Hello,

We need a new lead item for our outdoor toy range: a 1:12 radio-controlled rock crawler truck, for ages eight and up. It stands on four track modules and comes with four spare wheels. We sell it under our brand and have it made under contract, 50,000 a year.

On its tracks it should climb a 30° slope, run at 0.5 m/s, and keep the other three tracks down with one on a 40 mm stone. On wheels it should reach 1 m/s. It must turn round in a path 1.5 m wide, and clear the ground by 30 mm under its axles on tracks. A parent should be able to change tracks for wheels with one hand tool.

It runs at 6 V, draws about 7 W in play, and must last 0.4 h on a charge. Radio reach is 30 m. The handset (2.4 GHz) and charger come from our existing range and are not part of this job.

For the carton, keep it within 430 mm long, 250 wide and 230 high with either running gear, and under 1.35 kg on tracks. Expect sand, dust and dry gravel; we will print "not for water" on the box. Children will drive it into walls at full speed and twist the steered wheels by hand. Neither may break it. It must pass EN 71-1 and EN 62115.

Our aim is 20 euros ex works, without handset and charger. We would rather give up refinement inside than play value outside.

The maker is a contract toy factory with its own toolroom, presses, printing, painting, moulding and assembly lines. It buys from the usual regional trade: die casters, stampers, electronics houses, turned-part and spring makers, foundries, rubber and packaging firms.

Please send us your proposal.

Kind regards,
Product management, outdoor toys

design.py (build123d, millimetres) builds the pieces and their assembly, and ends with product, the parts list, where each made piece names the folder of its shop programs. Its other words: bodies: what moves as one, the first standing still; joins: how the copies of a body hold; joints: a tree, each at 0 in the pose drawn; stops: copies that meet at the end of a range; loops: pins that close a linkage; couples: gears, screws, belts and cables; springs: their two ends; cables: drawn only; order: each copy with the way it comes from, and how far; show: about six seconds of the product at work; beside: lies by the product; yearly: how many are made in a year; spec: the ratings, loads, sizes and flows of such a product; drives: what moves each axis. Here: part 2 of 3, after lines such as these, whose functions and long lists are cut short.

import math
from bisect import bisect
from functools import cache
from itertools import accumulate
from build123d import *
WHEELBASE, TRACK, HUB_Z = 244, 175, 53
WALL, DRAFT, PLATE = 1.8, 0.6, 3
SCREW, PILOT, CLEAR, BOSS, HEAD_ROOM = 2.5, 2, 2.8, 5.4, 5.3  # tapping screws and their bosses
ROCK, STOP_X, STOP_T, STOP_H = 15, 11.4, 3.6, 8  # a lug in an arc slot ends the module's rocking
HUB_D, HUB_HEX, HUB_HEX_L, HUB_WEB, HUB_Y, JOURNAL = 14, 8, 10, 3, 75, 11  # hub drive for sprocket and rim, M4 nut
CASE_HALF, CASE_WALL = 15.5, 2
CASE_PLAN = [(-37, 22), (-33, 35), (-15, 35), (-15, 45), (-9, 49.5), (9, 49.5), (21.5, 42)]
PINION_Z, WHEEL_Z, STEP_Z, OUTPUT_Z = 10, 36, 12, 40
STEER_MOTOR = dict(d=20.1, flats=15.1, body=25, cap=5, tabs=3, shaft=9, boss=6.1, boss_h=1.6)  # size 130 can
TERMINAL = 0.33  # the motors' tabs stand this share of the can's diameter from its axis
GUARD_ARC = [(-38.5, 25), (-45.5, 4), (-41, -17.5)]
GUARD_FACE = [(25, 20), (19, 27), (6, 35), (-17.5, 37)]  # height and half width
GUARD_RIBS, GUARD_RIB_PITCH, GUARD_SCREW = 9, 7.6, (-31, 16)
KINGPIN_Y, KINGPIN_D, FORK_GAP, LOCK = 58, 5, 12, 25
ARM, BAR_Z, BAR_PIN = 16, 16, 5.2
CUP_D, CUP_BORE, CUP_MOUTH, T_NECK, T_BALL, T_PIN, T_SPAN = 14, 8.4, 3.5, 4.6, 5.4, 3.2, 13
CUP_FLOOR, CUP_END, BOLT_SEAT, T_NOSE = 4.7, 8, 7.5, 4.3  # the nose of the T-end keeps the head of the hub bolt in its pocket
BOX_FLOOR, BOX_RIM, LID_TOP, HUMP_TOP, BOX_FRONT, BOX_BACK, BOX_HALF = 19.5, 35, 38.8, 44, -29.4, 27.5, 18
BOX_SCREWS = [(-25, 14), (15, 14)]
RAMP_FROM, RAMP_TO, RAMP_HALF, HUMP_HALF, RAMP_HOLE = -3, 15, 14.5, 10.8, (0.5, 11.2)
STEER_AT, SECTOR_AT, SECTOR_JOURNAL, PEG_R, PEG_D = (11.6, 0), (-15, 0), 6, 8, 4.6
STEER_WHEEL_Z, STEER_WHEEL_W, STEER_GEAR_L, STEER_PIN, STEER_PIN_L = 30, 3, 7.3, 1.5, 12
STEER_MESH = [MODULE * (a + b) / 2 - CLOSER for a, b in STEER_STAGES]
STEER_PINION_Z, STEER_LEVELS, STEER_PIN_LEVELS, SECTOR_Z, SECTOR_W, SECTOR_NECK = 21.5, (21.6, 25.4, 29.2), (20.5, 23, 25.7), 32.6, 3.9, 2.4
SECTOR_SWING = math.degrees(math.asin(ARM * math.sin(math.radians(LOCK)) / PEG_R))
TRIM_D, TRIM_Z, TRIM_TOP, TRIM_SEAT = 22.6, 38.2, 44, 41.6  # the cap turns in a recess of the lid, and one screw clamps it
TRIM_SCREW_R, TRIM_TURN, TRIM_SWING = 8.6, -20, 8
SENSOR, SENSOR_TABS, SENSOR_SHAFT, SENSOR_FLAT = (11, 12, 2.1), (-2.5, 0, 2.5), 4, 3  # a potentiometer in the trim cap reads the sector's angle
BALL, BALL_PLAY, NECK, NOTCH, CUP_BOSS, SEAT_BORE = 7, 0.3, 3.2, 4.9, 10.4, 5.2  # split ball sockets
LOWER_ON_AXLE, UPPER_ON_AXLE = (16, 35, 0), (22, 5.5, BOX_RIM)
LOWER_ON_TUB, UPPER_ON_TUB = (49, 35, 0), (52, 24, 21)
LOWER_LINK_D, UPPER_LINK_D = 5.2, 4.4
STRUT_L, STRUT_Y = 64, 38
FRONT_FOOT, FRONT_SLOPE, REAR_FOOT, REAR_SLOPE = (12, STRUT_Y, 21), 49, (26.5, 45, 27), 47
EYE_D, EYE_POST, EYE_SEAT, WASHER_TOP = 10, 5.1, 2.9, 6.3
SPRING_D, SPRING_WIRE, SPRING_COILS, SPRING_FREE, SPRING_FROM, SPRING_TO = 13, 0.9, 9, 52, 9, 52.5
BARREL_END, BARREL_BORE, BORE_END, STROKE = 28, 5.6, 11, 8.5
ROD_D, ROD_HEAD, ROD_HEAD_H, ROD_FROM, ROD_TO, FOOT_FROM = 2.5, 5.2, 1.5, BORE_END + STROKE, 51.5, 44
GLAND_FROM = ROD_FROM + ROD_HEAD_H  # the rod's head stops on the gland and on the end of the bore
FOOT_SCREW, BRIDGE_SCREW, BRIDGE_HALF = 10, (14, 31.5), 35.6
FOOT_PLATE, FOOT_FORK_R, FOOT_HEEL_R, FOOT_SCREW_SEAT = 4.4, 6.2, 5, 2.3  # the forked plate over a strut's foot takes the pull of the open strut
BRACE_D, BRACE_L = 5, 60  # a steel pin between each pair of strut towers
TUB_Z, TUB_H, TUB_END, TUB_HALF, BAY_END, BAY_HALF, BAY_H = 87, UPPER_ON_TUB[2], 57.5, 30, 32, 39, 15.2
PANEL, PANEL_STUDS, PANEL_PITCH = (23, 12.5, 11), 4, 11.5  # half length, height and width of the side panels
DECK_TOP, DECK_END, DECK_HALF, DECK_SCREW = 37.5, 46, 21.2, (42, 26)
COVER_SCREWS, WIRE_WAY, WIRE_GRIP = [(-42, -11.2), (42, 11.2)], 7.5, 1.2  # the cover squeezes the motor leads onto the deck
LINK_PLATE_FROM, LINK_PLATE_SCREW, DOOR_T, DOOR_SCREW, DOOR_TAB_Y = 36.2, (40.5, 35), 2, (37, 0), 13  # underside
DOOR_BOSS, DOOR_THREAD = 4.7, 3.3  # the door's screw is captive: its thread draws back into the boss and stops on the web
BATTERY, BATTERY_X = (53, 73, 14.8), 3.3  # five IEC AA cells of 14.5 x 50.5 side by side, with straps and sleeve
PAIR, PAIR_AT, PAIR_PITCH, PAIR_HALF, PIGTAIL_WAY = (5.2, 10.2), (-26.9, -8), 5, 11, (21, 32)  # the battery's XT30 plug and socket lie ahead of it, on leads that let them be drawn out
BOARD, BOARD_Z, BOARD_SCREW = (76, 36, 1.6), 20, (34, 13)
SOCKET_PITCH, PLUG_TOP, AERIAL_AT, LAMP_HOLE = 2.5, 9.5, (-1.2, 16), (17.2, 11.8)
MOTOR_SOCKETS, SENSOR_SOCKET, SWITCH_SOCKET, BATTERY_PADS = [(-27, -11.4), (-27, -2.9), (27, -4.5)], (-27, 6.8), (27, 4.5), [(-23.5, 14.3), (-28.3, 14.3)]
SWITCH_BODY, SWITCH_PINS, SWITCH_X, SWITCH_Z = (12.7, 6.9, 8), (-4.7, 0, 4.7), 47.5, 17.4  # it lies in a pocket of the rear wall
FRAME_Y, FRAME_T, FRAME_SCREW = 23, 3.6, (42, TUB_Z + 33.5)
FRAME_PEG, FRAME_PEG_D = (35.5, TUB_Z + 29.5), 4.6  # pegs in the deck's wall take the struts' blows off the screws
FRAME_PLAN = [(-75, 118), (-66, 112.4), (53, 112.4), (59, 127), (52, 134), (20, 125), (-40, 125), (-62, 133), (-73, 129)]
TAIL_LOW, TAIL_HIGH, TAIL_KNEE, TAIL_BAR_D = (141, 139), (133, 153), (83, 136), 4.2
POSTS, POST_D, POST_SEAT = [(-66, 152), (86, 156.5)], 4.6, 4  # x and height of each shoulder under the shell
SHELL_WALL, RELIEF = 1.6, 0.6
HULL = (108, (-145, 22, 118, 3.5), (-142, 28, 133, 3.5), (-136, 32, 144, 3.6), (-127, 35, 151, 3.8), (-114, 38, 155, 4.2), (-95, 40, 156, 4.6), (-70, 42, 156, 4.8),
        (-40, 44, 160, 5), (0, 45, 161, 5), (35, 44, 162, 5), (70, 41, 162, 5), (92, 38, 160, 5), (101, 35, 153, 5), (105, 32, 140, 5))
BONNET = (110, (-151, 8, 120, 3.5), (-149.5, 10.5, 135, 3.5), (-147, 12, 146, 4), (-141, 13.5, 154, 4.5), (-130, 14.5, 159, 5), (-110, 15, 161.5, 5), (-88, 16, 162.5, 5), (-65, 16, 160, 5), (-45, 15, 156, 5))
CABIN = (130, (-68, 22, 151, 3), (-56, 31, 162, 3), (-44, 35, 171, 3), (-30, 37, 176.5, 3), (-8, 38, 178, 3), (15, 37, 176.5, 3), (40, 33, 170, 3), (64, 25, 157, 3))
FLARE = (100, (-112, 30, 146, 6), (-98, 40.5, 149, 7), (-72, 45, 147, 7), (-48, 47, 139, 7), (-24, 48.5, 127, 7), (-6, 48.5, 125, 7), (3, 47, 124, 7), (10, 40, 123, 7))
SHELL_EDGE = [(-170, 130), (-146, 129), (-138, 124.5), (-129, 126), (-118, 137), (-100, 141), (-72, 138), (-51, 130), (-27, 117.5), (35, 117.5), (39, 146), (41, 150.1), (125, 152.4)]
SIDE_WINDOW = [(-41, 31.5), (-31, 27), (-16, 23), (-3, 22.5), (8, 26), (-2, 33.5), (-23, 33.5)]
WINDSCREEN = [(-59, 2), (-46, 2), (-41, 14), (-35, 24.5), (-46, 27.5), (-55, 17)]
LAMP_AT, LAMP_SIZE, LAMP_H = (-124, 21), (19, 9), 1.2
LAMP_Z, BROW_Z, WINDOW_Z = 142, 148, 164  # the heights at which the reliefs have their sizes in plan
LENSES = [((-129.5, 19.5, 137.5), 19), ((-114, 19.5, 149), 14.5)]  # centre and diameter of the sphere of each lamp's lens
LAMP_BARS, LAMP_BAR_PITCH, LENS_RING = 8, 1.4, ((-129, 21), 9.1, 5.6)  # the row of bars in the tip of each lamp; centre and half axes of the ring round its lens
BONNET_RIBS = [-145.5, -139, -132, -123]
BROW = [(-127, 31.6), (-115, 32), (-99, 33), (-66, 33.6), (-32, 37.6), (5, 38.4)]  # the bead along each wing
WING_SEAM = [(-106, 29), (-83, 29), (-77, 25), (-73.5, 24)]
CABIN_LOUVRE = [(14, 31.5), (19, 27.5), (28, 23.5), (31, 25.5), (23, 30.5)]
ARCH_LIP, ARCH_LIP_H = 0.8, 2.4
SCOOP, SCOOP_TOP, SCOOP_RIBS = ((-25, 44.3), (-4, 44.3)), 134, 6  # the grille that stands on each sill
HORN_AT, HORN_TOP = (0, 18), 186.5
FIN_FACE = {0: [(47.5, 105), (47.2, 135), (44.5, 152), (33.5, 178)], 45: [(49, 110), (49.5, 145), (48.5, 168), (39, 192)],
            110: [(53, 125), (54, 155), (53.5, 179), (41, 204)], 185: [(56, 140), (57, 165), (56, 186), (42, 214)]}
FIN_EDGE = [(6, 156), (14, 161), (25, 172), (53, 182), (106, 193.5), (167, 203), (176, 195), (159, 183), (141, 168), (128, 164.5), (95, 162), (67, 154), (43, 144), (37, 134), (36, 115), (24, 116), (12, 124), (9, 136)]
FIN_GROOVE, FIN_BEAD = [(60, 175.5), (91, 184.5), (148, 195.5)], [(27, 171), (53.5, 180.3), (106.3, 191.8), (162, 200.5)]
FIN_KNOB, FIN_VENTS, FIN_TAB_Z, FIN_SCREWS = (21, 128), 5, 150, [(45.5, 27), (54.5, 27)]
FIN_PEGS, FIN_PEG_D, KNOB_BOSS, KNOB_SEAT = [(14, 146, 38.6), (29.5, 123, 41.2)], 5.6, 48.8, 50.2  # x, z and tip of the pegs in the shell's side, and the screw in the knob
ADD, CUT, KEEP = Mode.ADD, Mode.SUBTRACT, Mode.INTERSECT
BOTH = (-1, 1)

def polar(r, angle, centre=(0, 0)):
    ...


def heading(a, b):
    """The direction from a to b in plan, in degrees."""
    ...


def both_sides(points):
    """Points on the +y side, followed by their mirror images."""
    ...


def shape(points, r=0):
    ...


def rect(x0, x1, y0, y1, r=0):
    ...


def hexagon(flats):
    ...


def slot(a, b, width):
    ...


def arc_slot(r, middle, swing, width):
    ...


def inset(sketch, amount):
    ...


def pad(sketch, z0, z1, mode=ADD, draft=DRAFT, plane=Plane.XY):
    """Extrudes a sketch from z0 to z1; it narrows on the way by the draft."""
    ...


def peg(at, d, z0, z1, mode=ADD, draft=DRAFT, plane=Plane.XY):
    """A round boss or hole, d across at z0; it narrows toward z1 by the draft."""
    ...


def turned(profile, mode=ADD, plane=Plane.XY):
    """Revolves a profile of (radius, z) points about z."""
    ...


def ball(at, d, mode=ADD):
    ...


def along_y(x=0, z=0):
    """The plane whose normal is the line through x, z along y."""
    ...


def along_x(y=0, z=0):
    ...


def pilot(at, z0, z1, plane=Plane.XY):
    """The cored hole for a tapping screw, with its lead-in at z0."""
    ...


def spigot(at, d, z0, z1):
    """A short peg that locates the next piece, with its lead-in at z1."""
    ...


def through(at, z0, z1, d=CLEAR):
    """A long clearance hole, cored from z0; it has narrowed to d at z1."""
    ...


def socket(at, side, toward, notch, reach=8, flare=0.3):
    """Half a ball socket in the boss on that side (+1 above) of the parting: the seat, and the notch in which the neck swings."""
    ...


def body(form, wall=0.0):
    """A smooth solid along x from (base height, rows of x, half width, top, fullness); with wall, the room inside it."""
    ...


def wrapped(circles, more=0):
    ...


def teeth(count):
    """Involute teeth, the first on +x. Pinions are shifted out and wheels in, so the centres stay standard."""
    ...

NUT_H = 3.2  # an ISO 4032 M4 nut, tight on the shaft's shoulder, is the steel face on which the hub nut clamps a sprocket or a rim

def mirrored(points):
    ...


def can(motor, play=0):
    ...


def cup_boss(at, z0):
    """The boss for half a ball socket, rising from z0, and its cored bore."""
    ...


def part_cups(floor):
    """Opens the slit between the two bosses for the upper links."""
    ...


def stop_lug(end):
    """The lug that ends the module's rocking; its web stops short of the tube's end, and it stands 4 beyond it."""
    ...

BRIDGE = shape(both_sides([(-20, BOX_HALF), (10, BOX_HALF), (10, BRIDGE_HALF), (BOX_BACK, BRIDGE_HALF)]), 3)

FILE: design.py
def ball_cover(at, side, toward, flare=0.3, thick=PLATE):
    """The other half of a ball socket, right through a plate."""
    peg(at[:2], SEAT_BORE, at[2], at[2] + side * thick, CUT, 0)
    socket(at, side, toward, thick, flare=flare)


def make_link_cap():
    with BuildPart() as cap:
        pad(inset(BRIDGE, 0.25), BOX_RIM, BOX_RIM + PLATE, draft=0)
        x, y, z = UPPER_ON_AXLE
        for way in BOTH:
            ball_cover((x, way * y, z), 1, way * 20)
        for at in mirrored([BRIDGE_SCREW]):
            peg(at, CLEAR, BOX_RIM, BOX_RIM + PLATE, CUT, 0)
            peg(at, HEAD_ROOM, BOX_RIM + PLATE - 0.8, BOX_RIM + PLATE, CUT, 0)
    return cap.part


def make_strut_plate():
    with BuildPart() as plate:
        pad(wrapped([((0, 0), FOOT_FORK_R), ((-FOOT_SCREW, 0), FOOT_HEEL_R)]), 0, FOOT_PLATE)
        ball_cover((0, 0, 0), 1, 0, thick=FOOT_PLATE)
        peg((-FOOT_SCREW, 0), CLEAR, 0, FOOT_PLATE, CUT, 0)
        peg((-FOOT_SCREW, 0), HEAD_ROOM, FOOT_SCREW_SEAT, FOOT_PLATE, CUT, 0)
    return plate.part


def guard_sheet(front, back):
    """The guard's curved sheet between two depths behind its face, across the whole width."""
    arc = Edge.make_three_point_arc(*GUARD_ARC)
    with BuildPart() as sheet:
        with BuildSketch(Plane.XZ):
            with Locations(arc.arc_center):
                Circle(arc.radius - front)
                Circle(arc.radius - back, mode=CUT)
            add(rect(-60, -30, -30, 30), mode=KEEP)
        extrude(amount=50, both=True)
    return sheet.part


def make_guard():
    face = shape([(y, z) for z, y in both_sides(GUARD_FACE)], 2)
    top, foot = GUARD_FACE[0][0], -CASE_HALF
    ribs, grooves = ([Solid.make_box(40, wide, 60, Plane((-60, (k - (GUARD_RIBS - 1) / 2) * GUARD_RIB_PITCH - wide / 2, -30))) for k in range(GUARD_RIBS)] for wide in (3.6, 0.8))
    with BuildPart() as guard:
        add(guard_sheet(0, WALL))
        add([guard_sheet(-1, 0.5) & rib for rib in ribs])
        add([guard_sheet(-1.5, -0.6) & groove for groove in grooves], mode=CUT)
        pad(face, -60, -20, KEEP, 0, along_x())
        pad(rect(-8, 8, top - 7, top + 1, 1), -60, -20, CUT, 0, along_x())
        pad(rect(-26, 26, foot - 2, foot), -40.5, GUARD_SCREW[0] + 4.5, draft=0.5, plane=along_x())
        for way in BOTH:  # these bear on the housing
            pad(rect(way * 13 - 0.8, way * 13 + 0.8, 1, 9), -44.4, CASE_PLAN[0][0] - 0.05, plane=along_x())
            peg((GUARD_SCREW[0], way * GUARD_SCREW[1]), CLEAR, foot - 3, foot + 1, CUT, 0)
    return guard.part


# ---------------------------------------------------------------- steering
def meet(a, ra, b, rb):
    """The point ra from a and rb from b, left of the line from a to b."""
    d = math.dist(a, b)
    return polar(ra, heading(a, b) + math.degrees(math.acos((ra * ra + d * d - rb * rb) / (2 * ra * d))), a)


STEER_FIRST = polar(STEER_MESH[0], -130, STEER_AT)
STEER_SECOND = polar(STEER_MESH[1], 123, STEER_FIRST)
STEER_THIRD = meet(STEER_SECOND, STEER_MESH[2], SECTOR_AT, STEER_MESH[3])
STEER_GEARS = list(zip((STEER_FIRST, STEER_SECOND, STEER_THIRD), STEER_LEVELS, STEER_PIN_LEVELS))
TRIM_SCREW = polar(TRIM_SCREW_R, 180 + TRIM_TURN, SECTOR_AT)
BOX_PLAN = shape(both_sides([(BOX_FRONT, BOX_HALF), (BOX_BACK - 7, BOX_HALF), (BOX_BACK, BOX_HALF - 7)]), 3)
BOX_ROOM = shape(both_sides([(BOX_FRONT + 1.6, 11), (-22, 11), (-22, BOX_HALF - 1.6), (BOX_BACK - 8, BOX_HALF - 1.6), (BOX_BACK - 4, BOX_HALF - 5.6)]), 0.6)


@cache
def make_knuckle():
    """For the +y side; the origin is where the kingpin crosses the hub's axis."""
    end, r = HUB_Y - 0.4 - KINGPIN_Y, CUP_D / 2 + 2.4
    with BuildPart() as knuckle:
        turned([(0, -4), (CUP_D / 2 + 0.5, -4), (r, -3.8), (r, CUP_END + 2), (8.4, CUP_END + 3), (8.4, end - 0.2), (JOURNAL / 2 + 0.7, end), (0, end)], plane=along_y())
        for side in BOTH:
            peg((0, 0), 7.4, 0, side * (FORK_GAP - 0.2))
            turned([(0, side * 11), (KINGPIN_D / 2, side * 11), (KINGPIN_D / 2 - 0.04, side * (CASE_HALF - 0.4)), (KINGPIN_D / 2 - 0.4, side * CASE_HALF), (0, side * CASE_HALF)])
            peg((0, 0), 2, side * CASE_HALF, side * 9.5, CUT, 0)
            pad(rect(-ARM, -2, -2.1, 2.1), 0, 11 if side > 0 else -3)
        peg((-ARM, 0), BAR_PIN + 2, 0, BAR_Z)
        peg((-ARM, 0), BAR_PIN + 2, 0, -3, draft=0)
        peg((-ARM, 0), 3.6, -3, 10.5, CUT)
        peg((-ARM, 0), BAR_PIN, BAR_Z, BAR_Z + PLATE + 0.3)
        pilot((-ARM, 0), BAR_Z + PLATE + 0.3, 12)
        stop_lug(end)
        for side in BOTH:  # cores out the lug's web
            pad(rect(8.35, STOP_X - STOP_T / 2 + 0.3, end - 5.6, end - 2.8), side * STOP_H / 2, 0, CUT)
        peg((0, 0), CUP_D + 0.9, -4, CUP_END + 0.3, CUT, plane=along_y())
        peg((0, 0), JOURNAL + 0.3, CUP_END + 0.3, end, CUT, 0.5, along_y())
    return knuckle.part


def make_left_knuckle():
    with BuildPart() as knuckle:
        add(mirror(make_knuckle(), Plane.XZ, mode=Mode.PRIVATE))
    return knuckle.part


def make_tie_bar():
    peg_x = SECTOR_AT[0] - PEG_R + ARM
    with BuildPart() as bar:
        pad(rect(-2.8, 2.8, -KINGPIN_Y, KINGPIN_Y), 0, PLATE, draft=0)
        pad(slot((peg_x - 0.3, 0), (-1, 0), PEG_D + 4), 0, PLATE, draft=0)
        pad(slot((peg_x - 0.3, 0), (peg_x + 2.6, 0), PEG_D + 0.1), 0, PLATE, CUT, 0)
        for way in BOTH:
            peg((0, way * KINGPIN_Y), BAR_PIN + 3.4, 0, PLATE, draft=0)
            peg((0, way * KINGPIN_Y), BAR_PIN + 0.2, 0, PLATE, CUT, 0)
    return bar.part


def make_steering_case():
    floor = BOX_FLOOR + WALL
    with BuildPart() as case:
        pad(BOX_PLAN, BOX_RIM, BOX_FLOOR)
        pad(BOX_ROOM, BOX_RIM, floor, CUT)
        peg(STEER_AT, STEER_MOTOR["boss"] + 0.15, BOX_FLOOR, floor, CUT, 0)  # the motor's boss is its pilot
        peg(STEER_AT, STEER_MOTOR["boss"] + 0.8, BOX_FLOOR, BOX_FLOOR + 0.35, CUT, 45)
        x, y = STEER_THIRD
        pad(rect(x - 0.7, x + 0.7, y, 1 - BOX_HALF), floor, STEER_LEVELS[2] - 1.2, draft=0.5)  # stays the tallest post
        for at, z, pin_z in STEER_GEARS:
            peg(at, 3.6, floor, z - 0.15, draft=0.5)
            peg(at, STEER_PIN + 0.05, pin_z - 0.1, z, CUT, 0)
        peg(SECTOR_AT, SECTOR_JOURNAL + 0.15, BOX_FLOOR, floor, CUT, 0)
        pad(Pos(*SECTOR_AT) * arc_slot(PEG_R, 180, SECTOR_SWING - 1.5, PEG_D + 0.3), BOX_FLOOR, floor, CUT, 0)  # its ends are the steering stops
        for at in mirrored(BOX_SCREWS):
            peg(at, BOSS + 1, floor, BOX_RIM, draft=0.5)
            through(at, BOX_RIM, BOX_FLOOR)
            peg(at, 4.5, BOX_FLOOR, BOX_FLOOR + 1.2, CUT, 0)
        for way in BOTH:
            x, y, z = UPPER_ON_AXLE
            cup_boss((x, way * y, z), floor)
            socket((x, way * y, z), -1, way * 20, 4)
        part_cups(floor)
    return case.part


def hump(wall=0):
    """The ramp and the hump of the lid; with wall, the hollow under them."""
    back, low, high = BOX_BACK - 0.3, LID_TOP - wall, HUMP_TOP - wall
    plan = shape(both_sides([(RAMP_FROM - 3, RAMP_HALF), (7.5, RAMP_HALF), (11.5, HUMP_HALF), (back, HUMP_HALF)]), 2.5)
    with BuildPart(mode=Mode.PRIVATE) as solid:
        pad(inset(plan, wall) if wall else plan, BOX_RIM if wall else LID_TOP - 1, HUMP_TOP + 1, draft=3)
        with BuildSketch(Plane.XZ) as side:
            add(shape([(RAMP_FROM, BOX_RIM - 1), (RAMP_FROM, low), (RAMP_TO, high), (back + 1, high), (back + 1, BOX_RIM - 1)]))
            fillet(side.vertices().filter_by_position(Axis.X, RAMP_TO - 1, RAMP_TO + 1), 20)
        extrude(amount=BOX_HALF, both=True, mode=KEEP)
    return solid.part


def make_steering_lid():
    roof = LID_TOP - 2
    with BuildPart() as lid:
        pad(BOX_PLAN, BOX_RIM, LID_TOP, draft=3)
        add(hump())
        pad(BOX_ROOM, BOX_RIM, roof, CUT, 0)
        add(hump(WALL - 0.1), mode=CUT)
        peg(SECTOR_AT, TRIM_D + 0.2, TRIM_Z, LID_TOP, CUT, 0)
        peg(SECTOR_AT, SECTOR_JOURNAL + 3, roof, SECTOR_Z + SECTOR_NECK + 0.15, draft=0)
        peg(SECTOR_AT, SECTOR_JOURNAL + 0.15, SECTOR_Z, TRIM_Z, CUT, 0)
        peg(TRIM_SCREW, BOSS, roof, SECTOR_Z + 0.6)
        pilot(TRIM_SCREW, TRIM_Z, SECTOR_Z + 0.6)
        for (at, z, _), root in zip(STEER_GEARS, (LID_TOP + 1.4, LID_TOP)):
            peg(at, 4.2, root, z + STEER_GEAR_L + 0.15)
        for at, z, pin_z in STEER_GEARS:
            peg(at, STEER_PIN + 0.05, z + STEER_GEAR_L, pin_z + STEER_PIN_L + 0.1, CUT, 0)
        for at in mirrored([RAMP_HOLE]):
            peg(at, 5.2, LID_TOP + 0.1, roof)
            peg(at, 3, LID_TOP - 0.4, HUMP_TOP, CUT, 0)
        for at in mirrored(BOX_SCREWS):
            peg(at, BOSS + 1.8, roof, BOX_RIM)
            peg(at, CLEAR, BOX_RIM, LID_TOP, CUT, 0)
            peg(at, HEAD_ROOM, LID_TOP, BOX_RIM + 1.5, CUT, 1)
        for way in BOTH:
            x, y, z = UPPER_ON_AXLE
            peg((x, way * y), CUP_BOSS - 0.8, HUMP_TOP - WALL + 0.2, z, draft=0.5)
            peg((x, way * y), SEAT_BORE, z, HUMP_TOP - WALL, CUT)
            peg((x, way * y), 3.4, z, HUMP_TOP, CUT, 0)
            socket((x, way * y, z), 1, way * 20, 6.5)
    return lid.part


def sensor_shaft(play=0):
    """The 4 mm shaft with a flat that the potentiometer takes."""
    with BuildSketch() as outline:
        Circle((SENSOR_SHAFT + play) / 2)
        add(rect(-SENSOR_SHAFT, SENSOR_FLAT + (play - SENSOR_SHAFT) / 2, -SENSOR_SHAFT, SENSOR_SHAFT), mode=KEEP)
    return outline.sketch


def make_sector():
    """The origin is on its axis, at the underside of the teeth; the peg points to -x. Its journals run in the case and in the lid."""
    middle, foot, top = heading(SECTOR_AT, STEER_THIRD), BOX_FLOOR + WALL + 0.1 - SECTOR_Z, TRIM_Z - 0.3 - SECTOR_Z
    first, last = (round((middle + way * (SECTOR_SWING + 16)) / 9 - 0.5) * 9 + 4.5 for way in BOTH)  # both ends lie in a gap
    with BuildPart() as sector:
        pad(teeth(OUTPUT_Z), 0, SECTOR_W, draft=0)
        pad(shape([(0, 0), polar(20, first), polar(30, middle), polar(20, last)]), 0, SECTOR_W, KEEP, 0)
        peg((0, 0), SECTOR_JOURNAL + 3.6, SECTOR_NECK, SECTOR_W, CUT, 0)  # for the lid's bearing
        for end in (SECTOR_NECK, foot):
            peg((0, 0), SECTOR_JOURNAL + 2, 0, end, draft=0.5)
        pad(rect(-PEG_R, 0, -1.4, 1.4), 0, foot + 0.3, draft=0.5)
        peg((-PEG_R, 0), PEG_D + 0.15, 0, BAR_Z + 0.3 - SECTOR_Z, draft=0.5)
        peg((-PEG_R, 0), 2, 0, foot + 1.5, CUT)
        spigot((0, 0), SECTOR_JOURNAL, foot, BOX_FLOOR - SECTOR_Z)
        spigot((0, 0), SECTOR_JOURNAL, SECTOR_NECK, top)
        pad(sensor_shaft(), top, top + SENSOR[2] + 0.8, draft=0)
        peg((0, 0), 3.4, BOX_FLOOR - SECTOR_Z, top - 1.6, CUT, 0.5)
    return sector.part


def make_trim_cap():
    """The origin is on its axis, at its foot; the screw lies toward -x. It holds the potentiometer, so turning it sets the straight-ahead."""
    high, seat_z, (wide, long, thick) = TRIM_TOP - TRIM_Z, TRIM_SEAT - TRIM_Z, SENSOR
    with BuildPart(mode=Mode.PRIVATE) as hollow:
        peg((0, 0), TRIM_D - 3, 0, high - WALL, draft=3)
        pad(arc_slot(TRIM_SCREW_R, 180, TRIM_SWING, HEAD_ROOM + 3), high, 0, CUT)
        pad(rect(wide / 2 - 0.8, wide / 2 + 1.5, -3.5, 3.5), high, 0, CUT)
        pad(rect(-wide / 2 - 0.1, wide / 2 + 0.1, -wide / 2 - 0.1, long - wide / 2 + 0.1, 1), 0, thick + 0.05, draft=0)
    with BuildPart() as cap:
        peg((0, 0), TRIM_D, 0, high, draft=3)
        fillet(cap.edges().group_by(Axis.Z)[-1], 1.2)
        add(hollow.part, mode=CUT)
        for r in (TRIM_SCREW_R, TRIM_SCREW_R + 2):
            pad(arc_slot(r, 180, TRIM_SWING, HEAD_ROOM), seat_z, high, CUT, 0)
        pad(arc_slot(TRIM_SCREW_R, 180, TRIM_SWING, CLEAR), 0, seat_z, CUT, 0)
        pad(rect(SENSOR_TABS[0] - 0.8, SENSOR_TABS[2] + 0.8, long - wide / 2, TRIM_D), 0, thick / 2 + 0.35, CUT, 0)  # grips the three leads on the lid
        peg((0, 0), 9, high, high - 0.4, CUT, 30)
        pad(slot((-3, 6.8), (5, 6.8), 1.6), high, high - 0.7, CUT, 0)
        pad(slot((7.2, 0), (9, 0), 1.6), high - 0.3, high + 0.8, draft=5)  # pointer
    return cap.part


# ---------------------------------------------------------------- links and struts
FRONT, REAR, TUB = Pos(-WHEELBASE / 2, 0, HUB_Z), Pos(WHEELBASE / 2, 0, HUB_Z) * Rot(0, 0, 180), Pos(0, 0, TUB_Z)
ENDS = {"front": FRONT, "rear": REAR}
SIDES = {"left": -1, "right": 1}


def on(place, *point):
    return tuple((place * Pos(*point)).position)


def link_ends(end, side, upper):
    """The ball centres of a link, on the chassis and on the axle."""
    way = 1 if end == "front" else -1
    (x, y, z), (u, w, v) = (UPPER_ON_TUB, UPPER_ON_AXLE) if upper else (LOWER_ON_TUB, LOWER_ON_AXLE)
    return on(TUB, -way * x, SIDES[side] * y, z), on(ENDS[end], u, way * SIDES[side] * w, v)


def strut_ends(end, side):
    """The centres of a strut's eye and of its foot ball."""
    way, (u, w, v), slope = (1, FRONT_FOOT, FRONT_SLOPE) if end == "front" else (-1, REAR_FOOT, REAR_SLOPE)
    top = polar(math.sqrt(STRUT_L ** 2 - (w - STRUT_Y) ** 2), slope, (u, v))
    return on(ENDS[end], top[0], way * SIDES[side] * STRUT_Y, top[1]), on(ENDS[end], u, way * SIDES[side] * w, v)


def link(upper, d):
    """A rod along z with a ball at each end."""
    length = math.dist(*link_ends("front", "left", upper))
    with BuildPart() as rod:
        turned([(0, 0), (NECK / 2, 0), (NECK / 2, 5.5), (d / 2, 9), (d / 2, length - 9), (NECK / 2, length - 5.5), (NECK / 2, length), (0, length)])
        for z in (0, length):
            ball((0, 0, z), BALL)
            core_ball(z)
    return rod.part


def core_ball(z):
    """Two dimples keep a moulded ball from sinking."""
    for way in BOTH:
        peg((0, 0), 2.4, way * BALL / 2, way * 0.8, CUT, 3, along_y(0, z))


def make_lower_link():
    return link(False, LOWER_LINK_D)


def make_upper_link():
    return link(True, UPPER_LINK_D)


def make_strut_body():
    """z runs from the eye down the strut, and the eye's post lies along y."""
    seat_r, flare = SPRING_D / 2 + 0.4, EYE_POST / 2 + 0.2
    with BuildPart() as strut:
        ball((0, 0, 0), EYE_D)
        turned([(0, 3), (1.7, 3), (1.7, 5.4), (3.4, 6.9), (seat_r, 7.2), (seat_r, SPRING_FROM - 0.1), (4.8, SPRING_FROM), (4.4, SPRING_FROM + 1), (4.4, BARREL_END - 0.1), (0, BARREL_END)])
        for way in BOTH:
            pad(shape([(-3.2, 3), (3.2, 3), (3.6, 7.5), (-3.6, 7.5)]), 0, way * 1.5, draft=0, plane=Plane.XZ)
        turned([(0, -5.5), (flare + 1.3, -5.5), (flare, 0), (flare + 1.3, 5.5), (0, 5.5)], CUT, along_y())  # the waist lets the eye tilt on its post
        peg((0, 0), BARREL_BORE + 0.2, BARREL_END - 3, BARREL_END, CUT, 0)
        peg((0, 0), BARREL_BORE + 0.2, BARREL_END - 3, BORE_END, CUT, 0.5)
    return strut.part


def make_strut_gland():
    r, bore = BARREL_BORE / 2 + 0.08, ROD_D / 2 + 0.1  # solvent-cemented into the barrel up to its flange
    with BuildPart() as gland:
        turned([(bore, GLAND_FROM), (r - 0.4, GLAND_FROM), (r - 0.2, BARREL_END - 3), (r, BARREL_END - 2.6), (r, BARREL_END), (4.4, BARREL_END), (4.2, BARREL_END + 1.2), (bore, BARREL_END + 1.2)])
    return gland.part


ROD_PROFILE = [(0, ROD_FROM), (ROD_HEAD / 2 - 0.3, ROD_FROM), (ROD_HEAD / 2, ROD_FROM + 0.3), (ROD_HEAD / 2, ROD_FROM + ROD_HEAD_H), (ROD_D / 2, ROD_FROM + ROD_HEAD_H),
               (ROD_D / 2, ROD_TO - 0.4), (ROD_D / 2 - 0.3, ROD_TO), (0, ROD_TO)]


def make_strut_rod():
    with BuildPart() as rod:
        turned(ROD_PROFILE)
    return rod.part


def make_strut_foot():
    seat_r = SPRING_D / 2 + 0.4
    with BuildPart() as foot:
        turned([(0, FOOT_FROM), (3.6, FOOT_FROM + 0.2), (4.2, FOOT_FROM + 1), (4.2, SPRING_TO - 1), (4.8, SPRING_TO), (seat_r, SPRING_TO + 0.1), (seat_r, SPRING_TO + 1.7),
                (3, SPRING_TO + 2), (NECK / 2, STRUT_L - 6), (NECK / 2, STRUT_L), (0, STRUT_L)])
        ball((0, 0, STRUT_L), BALL)
        core_ball(STRUT_L)
        peg((0, 0), ROD_D - 0.03, FOOT_FROM, ROD_TO, CUT, 0)  # pressed onto the rod's knurl
        peg((0, 0), ROD_D + 0.7, FOOT_FROM, FOOT_FROM + 0.5, CUT, 45)
    return foot.part


def make_strut_spring():
    with BuildPart() as spring:
        peg((0, 0), SPRING_D, 0, SPRING_TO - SPRING_FROM, draft=0)
        peg((0, 0), SPRING_D - 2 * SPRING_WIRE, 0, SPRING_TO - SPRING_FROM, CUT, 0)
    return spring.part


POST_END = 4.7  # from the eye's centre


def make_pivot_washer():
    with BuildPart() as washer:
        peg((0, 0), 9.6, EYE_SEAT, WASHER_TOP, draft=3)
        ball((0, 0, 0), EYE_D + 0.24, CUT)
        peg((0, 0), 5, POST_END, WASHER_TOP, draft=0)
        peg((0, 0), EYE_POST + 0.1, 0, POST_END, CUT, 0)
        peg((0, 0), CLEAR, 0, WASHER_TOP, CUT, 0)
    return washer.part


# ---------------------------------------------------------------- chassis
def corners(point):
    return [(a * point[0], b * point[1], *point[2:]) for a in BOTH for b in BOTH]


TUB_PLAN = shape(both_sides([(-TUB_END, TUB_HALF), (-BAY_END, TUB_HALF), (-BAY_END, BAY_HALF), (BAY_END, BAY_HALF), (BAY_END, TUB_HALF), (TUB_END, TUB_HALF)]), 2.6)


def outward(at, angle):
    """The heading of a link from its socket on the chassis; angle is how far it points in toward the middle."""
    return heading((0, 0), (math.copysign(1, at[0]), -math.copysign(math.tan(math.radians(angle)), at[1])))


def make_tub():
    roof, inner = BAY_H + WALL, BAY_END - WALL
    with BuildPart() as tub:
        pad(TUB_PLAN, 0, TUB_H, draft=0.5)
        pad(inset(TUB_PLAN, WALL), TUB_H, roof, CUT, 0.5)
        for a in BOTH:
            pad(rect(a * BAY_END, a * (TUB_END - WALL - 0.1), WALL + 0.1 - TUB_HALF, TUB_HALF - WALL - 0.1, 0.8), roof, WALL, CUT, 0.5)
            for b in BOTH:
                pad(rect(a * (BAY_END - 1), a * (LOWER_ON_TUB[0] + 5.5), b * (TUB_HALF - 1), b * (LOWER_ON_TUB[1] + 5.5), 1.5), 0, PLATE, draft=0)
        pad(rect(-inner, inner, WALL + 0.1 - BAY_HALF, BAY_HALF - WALL - 0.1, 1), 0, BAY_H, CUT, 0.5)
        front = BATTERY_X - BATTERY[0] / 2 - 0.4
        for b in BOTH:  # these keep the battery off its plug
            pad(rect(front - 1.6, front, b * (BAY_HALF - 1), b * (BAY_HALF - 7)), BAY_H, 2, draft=0.5)
        pad(rect(0.5 - inner, front, *PIGTAIL_WAY, 1), BAY_H, roof, CUT, 0)
        for at in corners(UPPER_ON_TUB):
            pad(rect(at[0], math.copysign(TUB_END - 1.2, at[0]), at[1], math.copysign(TUB_HALF - 1.2, at[1])), WALL, TUB_H, draft=0.5)
            cup_boss(at, WALL)
            socket(at, -1, outward(at, 20), 7)
        for at in corners(LOWER_ON_TUB):
            ball_cover(at, 1, outward(at, 0))
        for at in corners(LINK_PLATE_SCREW):
            peg(at, BOSS, PLATE, 7.8)
            pilot(at, 0, 6.6)
        for at in corners(DECK_SCREW):
            peg(at, BOSS + 0.6, WALL, TUB_H, draft=0.5)
            pilot(at, TUB_H, TUB_H - 8)
            peg(at, 3, 0, TUB_H - 9.5, CUT)
        for at in corners(BOARD_SCREW):
            peg(at, BOSS + 0.4, WALL, BOARD_Z, draft=0.5)
            pilot(at, BOARD_Z, BOARD_Z - 8)
            peg(at, 3, 0, BOARD_Z - 9.5, CUT)
        for b in BOTH:  # the panel on each side
            pad(slot((-PANEL[0], -PANEL[1]), (PANEL[0], -PANEL[1]), PANEL[2]), b * (BAY_HALF + 1), b * (BAY_HALF - 0.6), CUT, 20, along_y())
            for k in range(PANEL_STUDS):
                peg(((k - (PANEL_STUDS - 1) / 2) * PANEL_PITCH, -PANEL[1]), 6, b * (BAY_HALF - 0.6), b * (BAY_HALF + 0.1), draft=30, plane=along_y())
        peg(DOOR_SCREW, 7.2, WALL, 7)
        peg(DOOR_SCREW, 3.45, 0, 5.5, CUT, 0)  # the hole for an M2.5 heat-set insert, whose knurl of 3.9 melts into it; the insert is drawn without its knurl
        wide, low, wall = SWITCH_BODY[0] / 2 + 0.1, SWITCH_Z - SWITCH_BODY[1] / 2 - 0.1, TUB_END - 1
        pad(rect(SWITCH_X - 1.7, SWITCH_X - 0.1, -wide - 1, wide + 1), WALL, SWITCH_Z - 1.2, draft=0.5)  # the switch's pocket
        for b in BOTH:
            pad(rect(SWITCH_X - 1.7, wall, b * wide, b * (wide + 1.6)), WALL, TUB_H - 1, draft=0.5)
            pad(rect(SWITCH_X - 1, wall, b * 2.4, b * 3.8), WALL, low, draft=0.5)
        pad(rect(TUB_END - 3, TUB_END + 1, -4.6, 4.6), TUB_H, SWITCH_Z - 2, CUT, 1)
    return tub.part


def make_link_plate():
    """For the +x end; it closes the lower link sockets, and at the front it holds the door's tabs."""
    x, y, _ = LOWER_ON_TUB
    with BuildPart() as plate:
        pad(rect(LINK_PLATE_FROM, x + 5.5, -y - 5.5, y + 5.5, 2), -PLATE, 0, draft=0)
        pad(slot((LINK_PLATE_FROM - 2, 0), (DOOR_SCREW[0] + 4.2, 0), 9), -PLATE, 0, CUT, 0)
        for b in BOTH:
            ball_cover((x, b * y, 0), -1, 0, 0.6)
            at = (LINK_PLATE_SCREW[0], b * LINK_PLATE_SCREW[1])
            peg(at, CLEAR, -PLATE, 0, CUT, 0)
            peg(at, HEAD_ROOM, -PLATE, 1 - PLATE, CUT, 0)
            pad(rect(LINK_PLATE_FROM - 1, LINK_PLATE_FROM + 3.8, b * DOOR_TAB_Y - 5.2, b * DOOR_TAB_Y + 5.2), -1.7, 0, CUT, 0)
    return plate.part


def make_battery_door(web_hole=SCREW):
    """The web in its boss is tapped M2.5, so the screw is turned through it once and then stays in the door."""
    with BuildPart() as door:
        pad(rect(-BAY_END, BAY_END, 0.2 - BAY_HALF, BAY_HALF - 0.2, 2.6), -DOOR_T, 0, draft=0)
        pad(slot((BAY_END - 3, 0), DOOR_SCREW, 8.4), -DOOR_T, 0, draft=0)
        peg(DOOR_SCREW, 7, -DOOR_T, -DOOR_BOSS, draft=2)
        peg(DOOR_SCREW, 3, 0, -DOOR_THREAD - 0.2, CUT)
        peg(DOOR_SCREW, web_hole, -DOOR_BOSS, 0, CUT, 0)
        for b in BOTH:
            pad(rect(-LINK_PLATE_FROM - 3.4, 2 - BAY_END, b * DOOR_TAB_Y - 5, b * DOOR_TAB_Y + 5, 1), -1.5, 0, draft=0)
        for k in range(4):  # thumb grip
            pad(slot((14 + 3.5 * k, -8), (14 + 3.5 * k, 8), 1.6), -DOOR_T, 0.5 - DOOR_T, CUT, 0)
    return door.part


DECK_PLAN = rect(-DECK_END, DECK_END, -DECK_HALF, DECK_HALF, 1.9)


def make_deck():
    """It closes the upper link sockets and the switch's pocket, and carries the frames; the board comes out through it."""
    top, z = TUB_H + PLATE, FRAME_SCREW[1] - TUB_Z
    with BuildPart() as deck:
        pad(TUB_PLAN, TUB_H, top, draft=0)
        pad(DECK_PLAN, top, DECK_TOP, draft=0.5)
        pad(rect(WALL - DECK_END, DECK_END - WALL, WALL - DECK_HALF, DECK_HALF - WALL, 0.6), TUB_H, DECK_TOP, CUT, 0.5)
        for at in corners(UPPER_ON_TUB):
            ball_cover(at, 1, outward(at, 20))
        for at in corners(DECK_SCREW):
            peg(at, CLEAR, TUB_H, top, CUT, 0)
            peg(at, HEAD_ROOM, top - 1.2, top, CUT, 0)
        for x, b in corners((FRAME_SCREW[0], 1)):
            pad(rect(x - 2.7, x + 2.7, b * (DECK_HALF - 1), b * (DECK_HALF - 7.5)), DECK_TOP, z - 2.8)
            pilot((0, 0), b * DECK_HALF, b * (DECK_HALF - 6.4), along_y(x, z))
        for x, b in corners((FRAME_PEG[0], 1)):
            peg((0, 0), FRAME_PEG_D + 0.15, b * DECK_HALF, b * (DECK_HALF - WALL - 0.3), CUT, 0, along_y(x, FRAME_PEG[1] - TUB_Z))
        for at in COVER_SCREWS:
            peg(at, BOSS + 0.2, DECK_TOP, DECK_TOP - 8)
            pilot(at, DECK_TOP, DECK_TOP - 6.8)
        for side in BOTH:  # ways for the motor leads, and tongues that locate the deck in the tub
            pad(rect(side * (DECK_END - 3), side * (DECK_END + 1.2), -WIRE_WAY, WIRE_WAY), TUB_H, DECK_TOP, CUT, 0.5)
            pad(rect(-14, 14, side * (BAY_HALF - WALL - 1.6), side * (BAY_HALF - WALL - 0.15)), TUB_H, TUB_H - 2, draft=0)
    return deck.part

def make_board_cover():
    top, lip = DECK_TOP + WALL, DECK_END + 3
    with BuildPart() as cover:
        pad(inset(DECK_PLAN, 0.3), DECK_TOP, top, draft=0)
        pad(rect(-lip, lip, -WIRE_WAY, WIRE_WAY), DECK_TOP, top, draft=0)
        for side in BOTH:
            pad(rect(side * (lip - 1.6), side * lip, -WIRE_WAY, WIRE_WAY), DECK_TOP, TUB_H + PLATE + WIRE_GRIP)
            pad(rect(-30, 30, side * (DECK_HALF - WALL - 1.5), side * (DECK_HALF - WALL - 0.3)), DECK_TOP, DECK_TOP - 1.5, draft=0)
        for at in COVER_SCREWS:
            peg(at, CLEAR, DECK_TOP, top, CUT, 0)
        peg(LAMP_HOLE, 3, DECK_TOP, top, CUT, 0)
    return cover.part


FRAME_SCREWS_AT = [(-FRAME_SCREW[0], FRAME_SCREW[1]), FRAME_SCREW, TAIL_LOW, TAIL_HIGH]


@cache
def make_side_frame():
    """The left frame: x as on the truck, y is height, z points outward from its middle."""
    half, eye_z = FRAME_T / 2, STRUT_Y - FRAME_Y
    eyes = [strut_ends(end, "left")[0][::2] for end in ENDS]
    rear_post = (POSTS[1][0], POSTS[1][1] - 9)
    bars = [(eyes[1], rear_post), ((55, 118), TAIL_KNEE), (TAIL_KNEE, rear_post), (TAIL_KNEE, TAIL_LOW), (TAIL_LOW, TAIL_HIGH), (TAIL_HIGH, rear_post)]
    with BuildPart() as frame:
        for side in BOTH:
            pad(shape(FRAME_PLAN, 2), 0, side * half, draft=0)
            for a, b in bars:
                pad(slot(a, b, 3.6), 0, side * (half - 0.2), draft=0)
            for at, d in ((TAIL_LOW, 7.2), (TAIL_HIGH, 7.2), (TAIL_KNEE, 6)):
                peg(at, d, 0, side * half, draft=0)
        for x in (-22, 0, 22):
            pad(slot((x - 7, 119), (x + 7, 119), 5), -half, half, CUT, 0)
        for (x, shoulder), root in zip(POSTS, (128, rear_post[1] - 2)):
            r, tip = POST_D / 2, shoulder + POST_SEAT + 6.5
            turned([(0, root), (r, root + 0.5), (r, shoulder - 2.6), (4.4, shoulder - 1.4), (4.4, shoulder - 0.1), (r, shoulder), (r, tip - 2), (1.2, tip - 0.1), (0, tip)], plane=along_y(x))
            peg((0, 0), 1.4, x - 3, x + 3, CUT, 0, along_x(shoulder + POST_SEAT + 0.65))
        for at in eyes:
            peg(at, 10, half, eye_z - EYE_SEAT, draft=1)
            ball((*at, eye_z), EYE_D + 0.24, CUT)
            peg(at, EYE_POST, eye_z - 5.5, eye_z + POST_END, draft=0.5)
            peg(at, BRACE_D + 0.22, -half, BRACE_L / 2 + 0.2 - FRAME_Y, CUT, 0.5)
            peg(at, BRACE_D + 1, -half, 0.4 - half, CUT, 45)
            pilot(at, eye_z + POST_END, eye_z - 6.4)
        for way in BOTH:
            at = (way * FRAME_PEG[0], FRAME_PEG[1])
            spigot(at, FRAME_PEG_D, -half, -half - WALL - 0.5)
            peg(at, 2, half, -half + 0.6, CUT, 2)
        for at in FRAME_SCREWS_AT:
            peg(at, CLEAR, -half, half, CUT, 0)
            peg(at, 5, half - 1.2, half, CUT, 0)
    return frame.part


def make_right_frame():
    with BuildPart() as frame:
        add(mirror(make_side_frame(), Plane.XY, mode=Mode.PRIVATE))
    return frame.part


def make_tail_bar():
    end = FRAME_Y - FRAME_T / 2
    half = [(TAIL_BAR_D / 2, end - 9), (BOSS / 2, end - 7.5), (BOSS / 2, end - 0.05), (0, end)]
    with BuildPart() as bar:
        turned([*((r, -z) for r, z in half[::-1]), *half])
        for side in BOTH:
            pilot((0, 0), side * end, side * (end - 6.4))
    return bar.part


# ---------------------------------------------------------------- shell and fins
def upright(outline, z, draft=DRAFT, reach=20):
    """A prism through the shell's skin, true to its outline at height z; it narrows upward by the draft."""
    solid = Solid.extrude(Pos(0, 0, z - reach) * outline.face(), (0, 0, 2 * reach))
    return solid.draft([f for f in solid.faces() if abs(f.normal_at().Z) < 0.5], Plane((0, 0, z)), draft)


def stripe(points, width):
    """A band of even width along a line of points."""
    with BuildSketch() as band:
        add([slot(a, b, width) for a, b in zip(points, points[1:])])
    return band.sketch


def oval_ring(at, long, wide, rim, z, reach=20):
    """An upright wall round an ellipse, rim thick at height z, with draft on both faces."""
    lean = reach * math.tan(math.radians(DRAFT))
    outer, inner = (Solid.make_loft([Wire.make_ellipse(long - less - way * taper, wide - less - way * taper, Plane((*at, z + way * reach))) for way in BOTH], ruled=True)
                    for less, taper in ((0, lean), (rim, -lean)))
    return outer - inner


def hull_relief(way):
    """What stands proud on one side of the nose: the ring and the bars inside the lamp, and the bead along the wing."""
    (x, y), long, wide = LENS_RING
    walls = [oval_ring((x, way * y), long, wide, 0.8, LAMP_Z)]
    for k in range(LAMP_BARS):
        u = 2.2 + k * LAMP_BAR_PITCH - LAMP_SIZE[0]
        rim = (LAMP_SIZE[1] - 0.8) * math.sqrt(1 - (u / (LAMP_SIZE[0] - 0.4)) ** 2)
        walls.append(upright(rect(LAMP_AT[0] + u - 0.35, LAMP_AT[0] + u + 0.35, way * (LAMP_AT[1] - rim), way * (LAMP_AT[1] - 0.7 * k)), LAMP_Z, reach=14))
    return [*walls, upright(stripe([(u, way * v) for u, v in BROW], 1.4), BROW_Z)]


def arch_lip(form, x0, x1):
    """The rolled edge of the wheel arch and the sill."""
    edge = [at for at in SHELL_EDGE if x0 <= at[0] <= x1]
    band = shape([*((x, z - 1) for x, z in edge), *((x, z + ARCH_LIP_H) for x, z in edge[::-1])])
    return Solid.extrude(Plane.XZ.offset(-60) * band.face(), (0, -120, 0)) & body(form, -ARCH_LIP)


def horn(way, wall=0):
    rows = [(170, 6, 13, 4.2), (177, 4, 9, 3.2), (HORN_TOP, 0, 2, 1.3)] if not wall else [(168, 6, 11, 2.8), (175, 4.5, 7.5, 1.9), (180, 2.6, 3, 0.8)]
    return Solid.make_loft([Wire.make_ellipse(a, b, Plane((HORN_AT[0] + dx, way * HORN_AT[1], z))) for z, dx, a, b in rows], ruled=True)


@cache
def shell_outside():
    """The shell as one full body, with its reliefs."""
    panes = [shape([(x, way * y) for x, y in pane], 1.5) for pane in (SIDE_WINDOW, WINDSCREEN) for way in BOTH]
    cabin = body(CABIN).cut(*(upright(pane, WINDOW_Z, -DRAFT) - body(CABIN, RELIEF) for pane in panes))
    frames = [(upright(inset(pane, -1.1), WINDOW_Z) - upright(inset(pane, -0.2), WINDOW_Z, -DRAFT)) & body(CABIN, -RELIEF) for pane in panes]
    louvres = [upright(shape([(x, way * y) for x, y in CABIN_LOUVRE], 0.8), WINDOW_Z) & body(CABIN, -LAMP_H) for way in BOTH]
    hull = body(HULL).cut(*(upright(stripe([(x, way * y) for x, y in WING_SEAM], 0.8), BROW_Z, -DRAFT) - body(HULL, RELIEF / 2) for way in BOTH))
    reliefs = [wall & body(HULL, -ARCH_LIP) for way in BOTH for wall in hull_relief(way)]
    lips = [arch_lip(HULL, -129, -72), arch_lip(FLARE, -100, 35)]
    ribs = [upright(rect(x - 0.9, x + 0.9, -10, 10), BROW_Z) & body(BONNET, -RELIEF) for x in BONNET_RIBS]
    bezels = [oval_ring((LAMP_AT[0], way * LAMP_AT[1]), *LAMP_SIZE, 1.6, LAMP_Z) & body(HULL, -LAMP_H) for way in BOTH]
    lenses = [Pos(x, way * y, z) * Solid.make_sphere(d / 2) for (x, y, z), d in LENSES for way in BOTH]
    seats = [Solid.make_cone(6.2, 5.6, POST_SEAT + 2, Plane((x, way * FRAME_Y, z - 2))) for x, z in POSTS for way in BOTH]
    (x0, y), (x1, _) = SCOOP
    with BuildPart() as outside:
        for solids in ([hull, body(BONNET), cabin, body(FLARE)], ribs, reliefs, bezels, frames, louvres, lips, lenses, seats, [horn(way) for way in BOTH]):
            add(solids)
        for way in BOTH:
            for k in range(SCOOP_RIBS):
                x = x0 + k * (x1 - x0) / (SCOOP_RIBS - 1)
                pad(rect(x - 1.4, x + 1.4, way * (y - 1.3), way * (y + 1.3)), SCOOP_TOP - 16, SCOOP_TOP, draft=1)
    return outside.part


@cache
def shell_room():
    """The room inside the shell, less the seats for the posts and the bosses for the fins."""
    lenses = [Pos(x, way * y, z) * Solid.make_sphere(d / 2 - SHELL_WALL) for (x, y, z), d in LENSES for way in BOTH]
    with BuildPart() as room:
        add([body(form, SHELL_WALL) for form in (HULL, BONNET, CABIN, FLARE)])
        add([*lenses, *(horn(way, SHELL_WALL) for way in BOTH)])
        for way in BOTH:
            for x, z in POSTS:
                peg((x, way * FRAME_Y), 9, z + 8, z, CUT, 1)
                peg((x, way * FRAME_Y), 9.6, z - 4, z, draft=1)
            for x, y in FIN_SCREWS:
                peg((x, way * y), BOSS + 0.4, FIN_TAB_Z + 14, FIN_TAB_Z, CUT)
                pilot_room = Solid.make_cylinder(PILOT / 2, 7.6, Plane((x, way * y, FIN_TAB_Z - 1)))
                add(pilot_room)
    return room.part


def under_shell():
    """All that lies below the shell's edge."""
    with BuildPart() as under:
        pad(shape([*SHELL_EDGE, (SHELL_EDGE[-1][0], 80), (SHELL_EDGE[0][0], 80)]), -80, 80, draft=0, plane=Plane.XZ)
    return under.part


def post_holes():
    return [Solid.make_cone(POST_D / 2 + 0.15, POST_D / 2 + 0.25, POST_SEAT + 4, Plane((x, way * FRAME_Y, z))) for x, z in POSTS for way in BOTH]


def make_shell():
    with BuildPart() as shell:
        add(shell_outside())
        add(under_shell(), mode=CUT)
        add(shell_room(), mode=CUT)
        add(post_holes(), mode=CUT)
        for way in BOTH:  # for the fins: a screw boss and two peg holes
            peg((0, 0), 6, way * 42.8, way * KNOB_BOSS, plane=along_y(FIN_KNOB[0], FIN_KNOB[1]))
            pilot((0, 0), way * KNOB_BOSS, way * 41.5, along_y(FIN_KNOB[0], FIN_KNOB[1]))
            for x, z, tip in FIN_PEGS:
                peg((0, 0), FIN_PEG_D + 0.2, way * (tip - 1.5), way * 46, CUT, 0, along_y(x, z))
    return shell.part


def fin_sheet(out, back):
    """The left fin's creased sheet, from out beyond its face to back behind it."""
    sections = [Wire.make_polygon([*((x, -y - out, z) for y, z in row), *((x, back - y, z) for y, z in row[::-1])]) for x, row in FIN_FACE.items()]
    return Solid.make_loft(sections)


@cache
def make_fin():
    def through(outline):
        return Solid.extrude(Plane.XZ.offset(20) * outline.face(), (0, -50, 0))

    with BuildPart() as fin:
        add(fin_sheet(0, WALL) & through(shape(FIN_EDGE, 3.5)))
        for k in range(FIN_VENTS):
            add(fin_sheet(1.3, 0.5) & through(slot((10 + 0.7 * k, 153 - 4 * k), (19 + 0.7 * k, 156 - 4 * k), 2.2)))
        add(fin_sheet(0.6, 0.5) & through(stripe(FIN_BEAD, 1.8)))
        add(fin_sheet(1, 0.5) & through(stripe(FIN_GROOVE, 2.2)), mode=CUT)
        knob = Plane((FIN_KNOB[0], 0, FIN_KNOB[1]), z_dir=(0, -1, 0))
        turned([(0, 47.2), (6, 47.2), (5.8, 49.6), (4, 51.2), (0, 51.6)], plane=knob)
        peg((0, 0), 6.3, 45, KNOB_BOSS, CUT, plane=knob)
        peg((0, 0), CLEAR, KNOB_BOSS, KNOB_SEAT, CUT, 0, knob)
        peg((0, 0), HEAD_ROOM, KNOB_SEAT, 52, CUT, 0, knob)
        for (x, z, tip), root in zip(FIN_PEGS, (46.4, 47.4)):
            peg((0, 0), FIN_PEG_D + 0.05, -root, -tip, plane=along_y(x, z))
            peg((0, 0), FIN_PEG_D - 2.8, -tip, 1.2 - root, CUT, plane=along_y(x, z))
        (x0, y), (x1, _) = FIN_SCREWS
        pad(rect(x0 - 4, x1 + 2.5, FIN_TAB_Z - 2, FIN_TAB_Z + 0.2), 48.8, y - 3.6, draft=0.5, plane=Plane.XZ)
        for x, y in FIN_SCREWS:
            peg((x, -y), CLEAR, FIN_TAB_Z - 3, FIN_TAB_Z + 1, CUT, 0)
    return fin.part


def make_right_fin():
    with BuildPart() as fin:
        add(mirror(make_fin(), Plane.XZ, mode=Mode.PRIVATE))
    return fin.part


# ---------------------------------------------------------------- board and bought parts
def make_board():
    with BuildPart() as board:
        pad(rect(-BOARD[0] / 2, BOARD[0] / 2, -BOARD[1] / 2, BOARD[1] / 2), 0, BOARD[2], draft=0)
        for at in corners(BOARD_SCREW):
            peg(at, 2.7, 0, BOARD[2], CUT, 0)
        for at in BATTERY_PADS:
            peg(at, 1.6, 0, BOARD[2], CUT, 0)
    return board.part


def make_motor(size):
    """The can's face lies on z = 0 and its flats face y."""
    with BuildPart() as motor:
        pad(Rot(0, 0, 90) * can(size), 0, size["cap"] - size["body"], draft=0)
        fillet(motor.faces().sort_by(Axis.Z)[-1].edges(), 0.9)
        pad(Rot(0, 0, 90) * can(size, -0.5), size["cap"] - size["body"], -size["body"], draft=0)
        peg((0, 0), size["boss"], 0, size["boss_h"], draft=0)
        peg((0, 0), size["boss"], -size["body"], -size["body"] - size["tabs"] / 2, draft=0)
        peg((0, 0), 2.04, -size["boss_h"] - 1, size["boss_h"], CUT, 0)
        for way in BOTH:
            x = way * size["d"] * TERMINAL
            pad(rect(x - 0.2, x + 0.2, -size["d"] / 20, size["d"] / 20), -size["body"], -size["body"] - size["tabs"], draft=0)
    return motor.part


def make_motor_shaft(size):
    with BuildPart() as shaft:
        peg((0, 0), 2, -size["boss_h"] - 0.9, size["shaft"], draft=0)
        chamfer(shaft.edges().group_by(Axis.Z)[-1], 0.2)
    return shaft.part


def make_suppressor():
    """A ceramic disc capacitor whose leads lie along x, across a motor's tabs."""
    with BuildPart() as capacitor:
        peg((0, 0), 0.5, -8.6, 8.6, draft=0, plane=along_x())
        peg((0, 0), 4, -0.5, 1.7, draft=0)
        fillet(capacitor.edges().filter_by(GeomType.CIRCLE).filter_by(lambda edge: edge.radius > 1), 0.2)
    return capacitor.part


def make_cable_tie():
    """Closed round leads that run along z, with its head toward +y."""
    with BuildPart() as tie:
        peg((0, 0), 5.5, -1.25, 1.25, draft=0)
        pad(rect(-2.5, 2.5, 2.2, 5.8, 0.6), -2.35, 2.35, draft=0)
        peg((0, 0), 3.5, -1.25, 1.25, CUT, 0)
        pad(rect(-1, 1, 3, 6), -1.55, 1.55, CUT, 0)  # the slot for the tail
    return tie.part


def make_insert():
    with BuildPart() as insert:
        peg((0, 0), 3.5, 0, -4, draft=0)
        peg((0, 0), SCREW, 0, -4, CUT, 0)
    return insert.part


def make_door_screw():
    """Only its end is threaded; the shank is waisted."""
    length = DOOR_BOSS + DOOR_THREAD
    with BuildPart() as screw:
        turned([(0, -length), (0.95, -length), (SCREW / 2, 0.3 - length), (SCREW / 2, -DOOR_BOSS), (0.9, -DOOR_BOSS), (0.9, 0), (2.5, 0), (2.5, 0.9), (1.45, 2.1), (0, 2.1)])
        for turn in (0, 90):
            pad(Rot(0, 0, turn) * rect(-1.2, 1.2, -0.3, 0.3), 1, 2.1, CUT, 0)
    return screw.part


def make_screw(length, washer=0):
    """A pan-head tapping screw; washer is the diameter of a flange under its head."""
    with BuildPart() as screw:
        turned([(0, -length), (0.25, -length), (SCREW / 2, 2 - length), (SCREW / 2, 0), (2.375, 0), (2.375, 1.2), (1.65, 2.07), (0, 2.07)])
        if washer:
            peg((0, 0), washer, 0, 0.6, draft=0)
        for turn in (0, 90):
            pad(Rot(0, 0, turn) * rect(-1.2, 1.2, -0.3, 0.3), 1, 2.07, CUT, 0)
    return screw.part


def make_pin(d, length):
    with BuildPart() as pin:
        peg((0, 0), d, 0, length, draft=0)
        chamfer(pin.edges().filter_by(GeomType.CIRCLE), d / 10)
    return pin.part


def make_hub_bolt():
    with BuildPart() as bolt:
        pad(hexagon(7), 0, 2.8, draft=0)
        peg((0, 0), 4, 0, -30, draft=0)
        chamfer(bolt.edges().group_by(Axis.Z)[0], 0.45)
    return bolt.part


def make_hub_nut():
    with BuildPart() as nut:
        pad(hexagon(7), 0, 3.2, draft=0)
        peg((0, 0), 6.6, 3.2, 5, draft=15)
        peg((0, 0), 4, 0, 5, CUT, 0)
    return nut.part


def make_shoulder_nut():
    with BuildPart() as nut:
        pad(hexagon(7), 0, NUT_H, draft=0)
        turned([(2, 0), (3.5, 0), (4.1, 0.45), (4.1, NUT_H - 0.45), (3.5, NUT_H), (2, NUT_H)], KEEP)
    return nut.part


def make_body_clip():
    """An R-clip of 1.1 mm wire; its straight leg lies along x through the post at the origin."""
    with BuildPart() as clip:
        with BuildLine() as wire:
            FilletPolyline((4.4, 0), (-14, 0), (-14, 6.5), (-8, 6.5), (-5, 1.6), (0, 3.1), (3.2, 1.7), (4.4, 2.6), radius=1.2)
        with BuildSketch(along_x().offset(4.4)):
            Circle(0.55)
        sweep(path=wire.line)
    return clip.part


def make_battery():
    """Five AA cells in shrink sleeve, lying along x."""
    with BuildPart() as pack:
        pad(rect(-BATTERY[1] / 2, BATTERY[1] / 2, 0, BATTERY[2], 7.2), -BATTERY[0] / 2, BATTERY[0] / 2, draft=0, plane=along_x())
    return pack.part


def make_switch():
    x, y, high = SWITCH_BODY[0] / 2, SWITCH_BODY[1] / 2, SWITCH_BODY[2]
    with BuildPart() as switch:
        pad(rect(0.2 - x, x - 0.2, 0.2 - y, y - 0.2), 0, high, draft=0)
        pad(rect(-x, x, -y, y), 0.8, high, draft=0)
        pad(rect(-4.1, 4.1, -1.6, 1.6), high - 1, high, CUT, 0)
        for x in SWITCH_PINS:
            pad(rect(x - 0.6, x + 0.6, -0.2, 0.2), -3.2, 0, draft=0)
    return switch.part


def make_switch_lever():
    with BuildPart() as lever:
        pad(rect(-4, 0, -1.5, 1.5), 7.05, 12, draft=0)
    return lever.part


def make_socket(poles):
    """An upright header of 2.5 mm pitch (JST XH), with its key way."""
    half = (poles - 1) * SOCKET_PITCH / 2 + 2.45
    with BuildPart() as header:
        pad(rect(-2.9, 2.9, -half, half), 0, 7, draft=0)
        pad(rect(-2.1, 2.1, 0.8 - half, half - 0.8), 1.8, 7, CUT, 0)
        pad(rect(2, 3, -0.8, 0.8), 3, 7, CUT, 0)
    return header.part


def make_plug(poles):
    half = (poles - 1) * SOCKET_PITCH / 2 + 1.6
    with BuildPart() as plug:
        pad(rect(-2.05, 2.05, -half, half), 1.8, PLUG_TOP, draft=0)
        pad(rect(2, 2.8, -0.7, 0.7), 3.2, PLUG_TOP, draft=0)
    return plug.part


def pair_outline(less=0):
    """The section of an XT30 housing, keyed by two cut corners."""
    x, y = PAIR[0] / 2 - less, PAIR[1] / 2 - less
    return shape([(-x, -y), (x, -y), (x, y - 1.3), (x - 1.3, y), (1.3 - x, y), (-x, y - 1.3)])


def pair_half(way):
    """A housing from the joint at z = 0, with the sleeves on its two solder cups."""
    pad(pair_outline(), 0, way * (PAIR_HALF - 3), draft=0)
    for side in BOTH:
        peg((0, side * PAIR_PITCH / 2), 3, way * (PAIR_HALF - 3), way * PAIR_HALF, draft=0)


def make_battery_socket():
    with BuildPart() as half:
        pair_half(1)
        pad(pair_outline(0.55), 0, 6, CUT, 0)
    return half.part


def make_battery_plug():
    with BuildPart() as half:
        pair_half(-1)
        pad(pair_outline(0.6), 0, 5.8, draft=0)
    return half.part


def make_sensor():
    """A flat potentiometer with a hollow rotor; its three tabs point to +y."""
    wide, long, thick = SENSOR
    with BuildPart() as sensor:
        pad(rect(-wide / 2, wide / 2, -wide / 2, long - wide / 2, 1.2), 0, thick, draft=0)
        peg((0, 0), 7.05, 0, thick, CUT, 0)
        for x in SENSOR_TABS:
            pad(rect(x - 0.4, x + 0.4, long - wide / 2, long - wide / 2 + 1.5), thick / 2 - 0.15, thick / 2 + 0.15, draft=0)
    return sensor.part


def make_sensor_rotor():
    with BuildPart() as rotor:
        peg((0, 0), 7, 0.1, SENSOR[2], draft=0)
        pad(sensor_shaft(0.06), 0, SENSOR[2], CUT, 0)
    return rotor.part
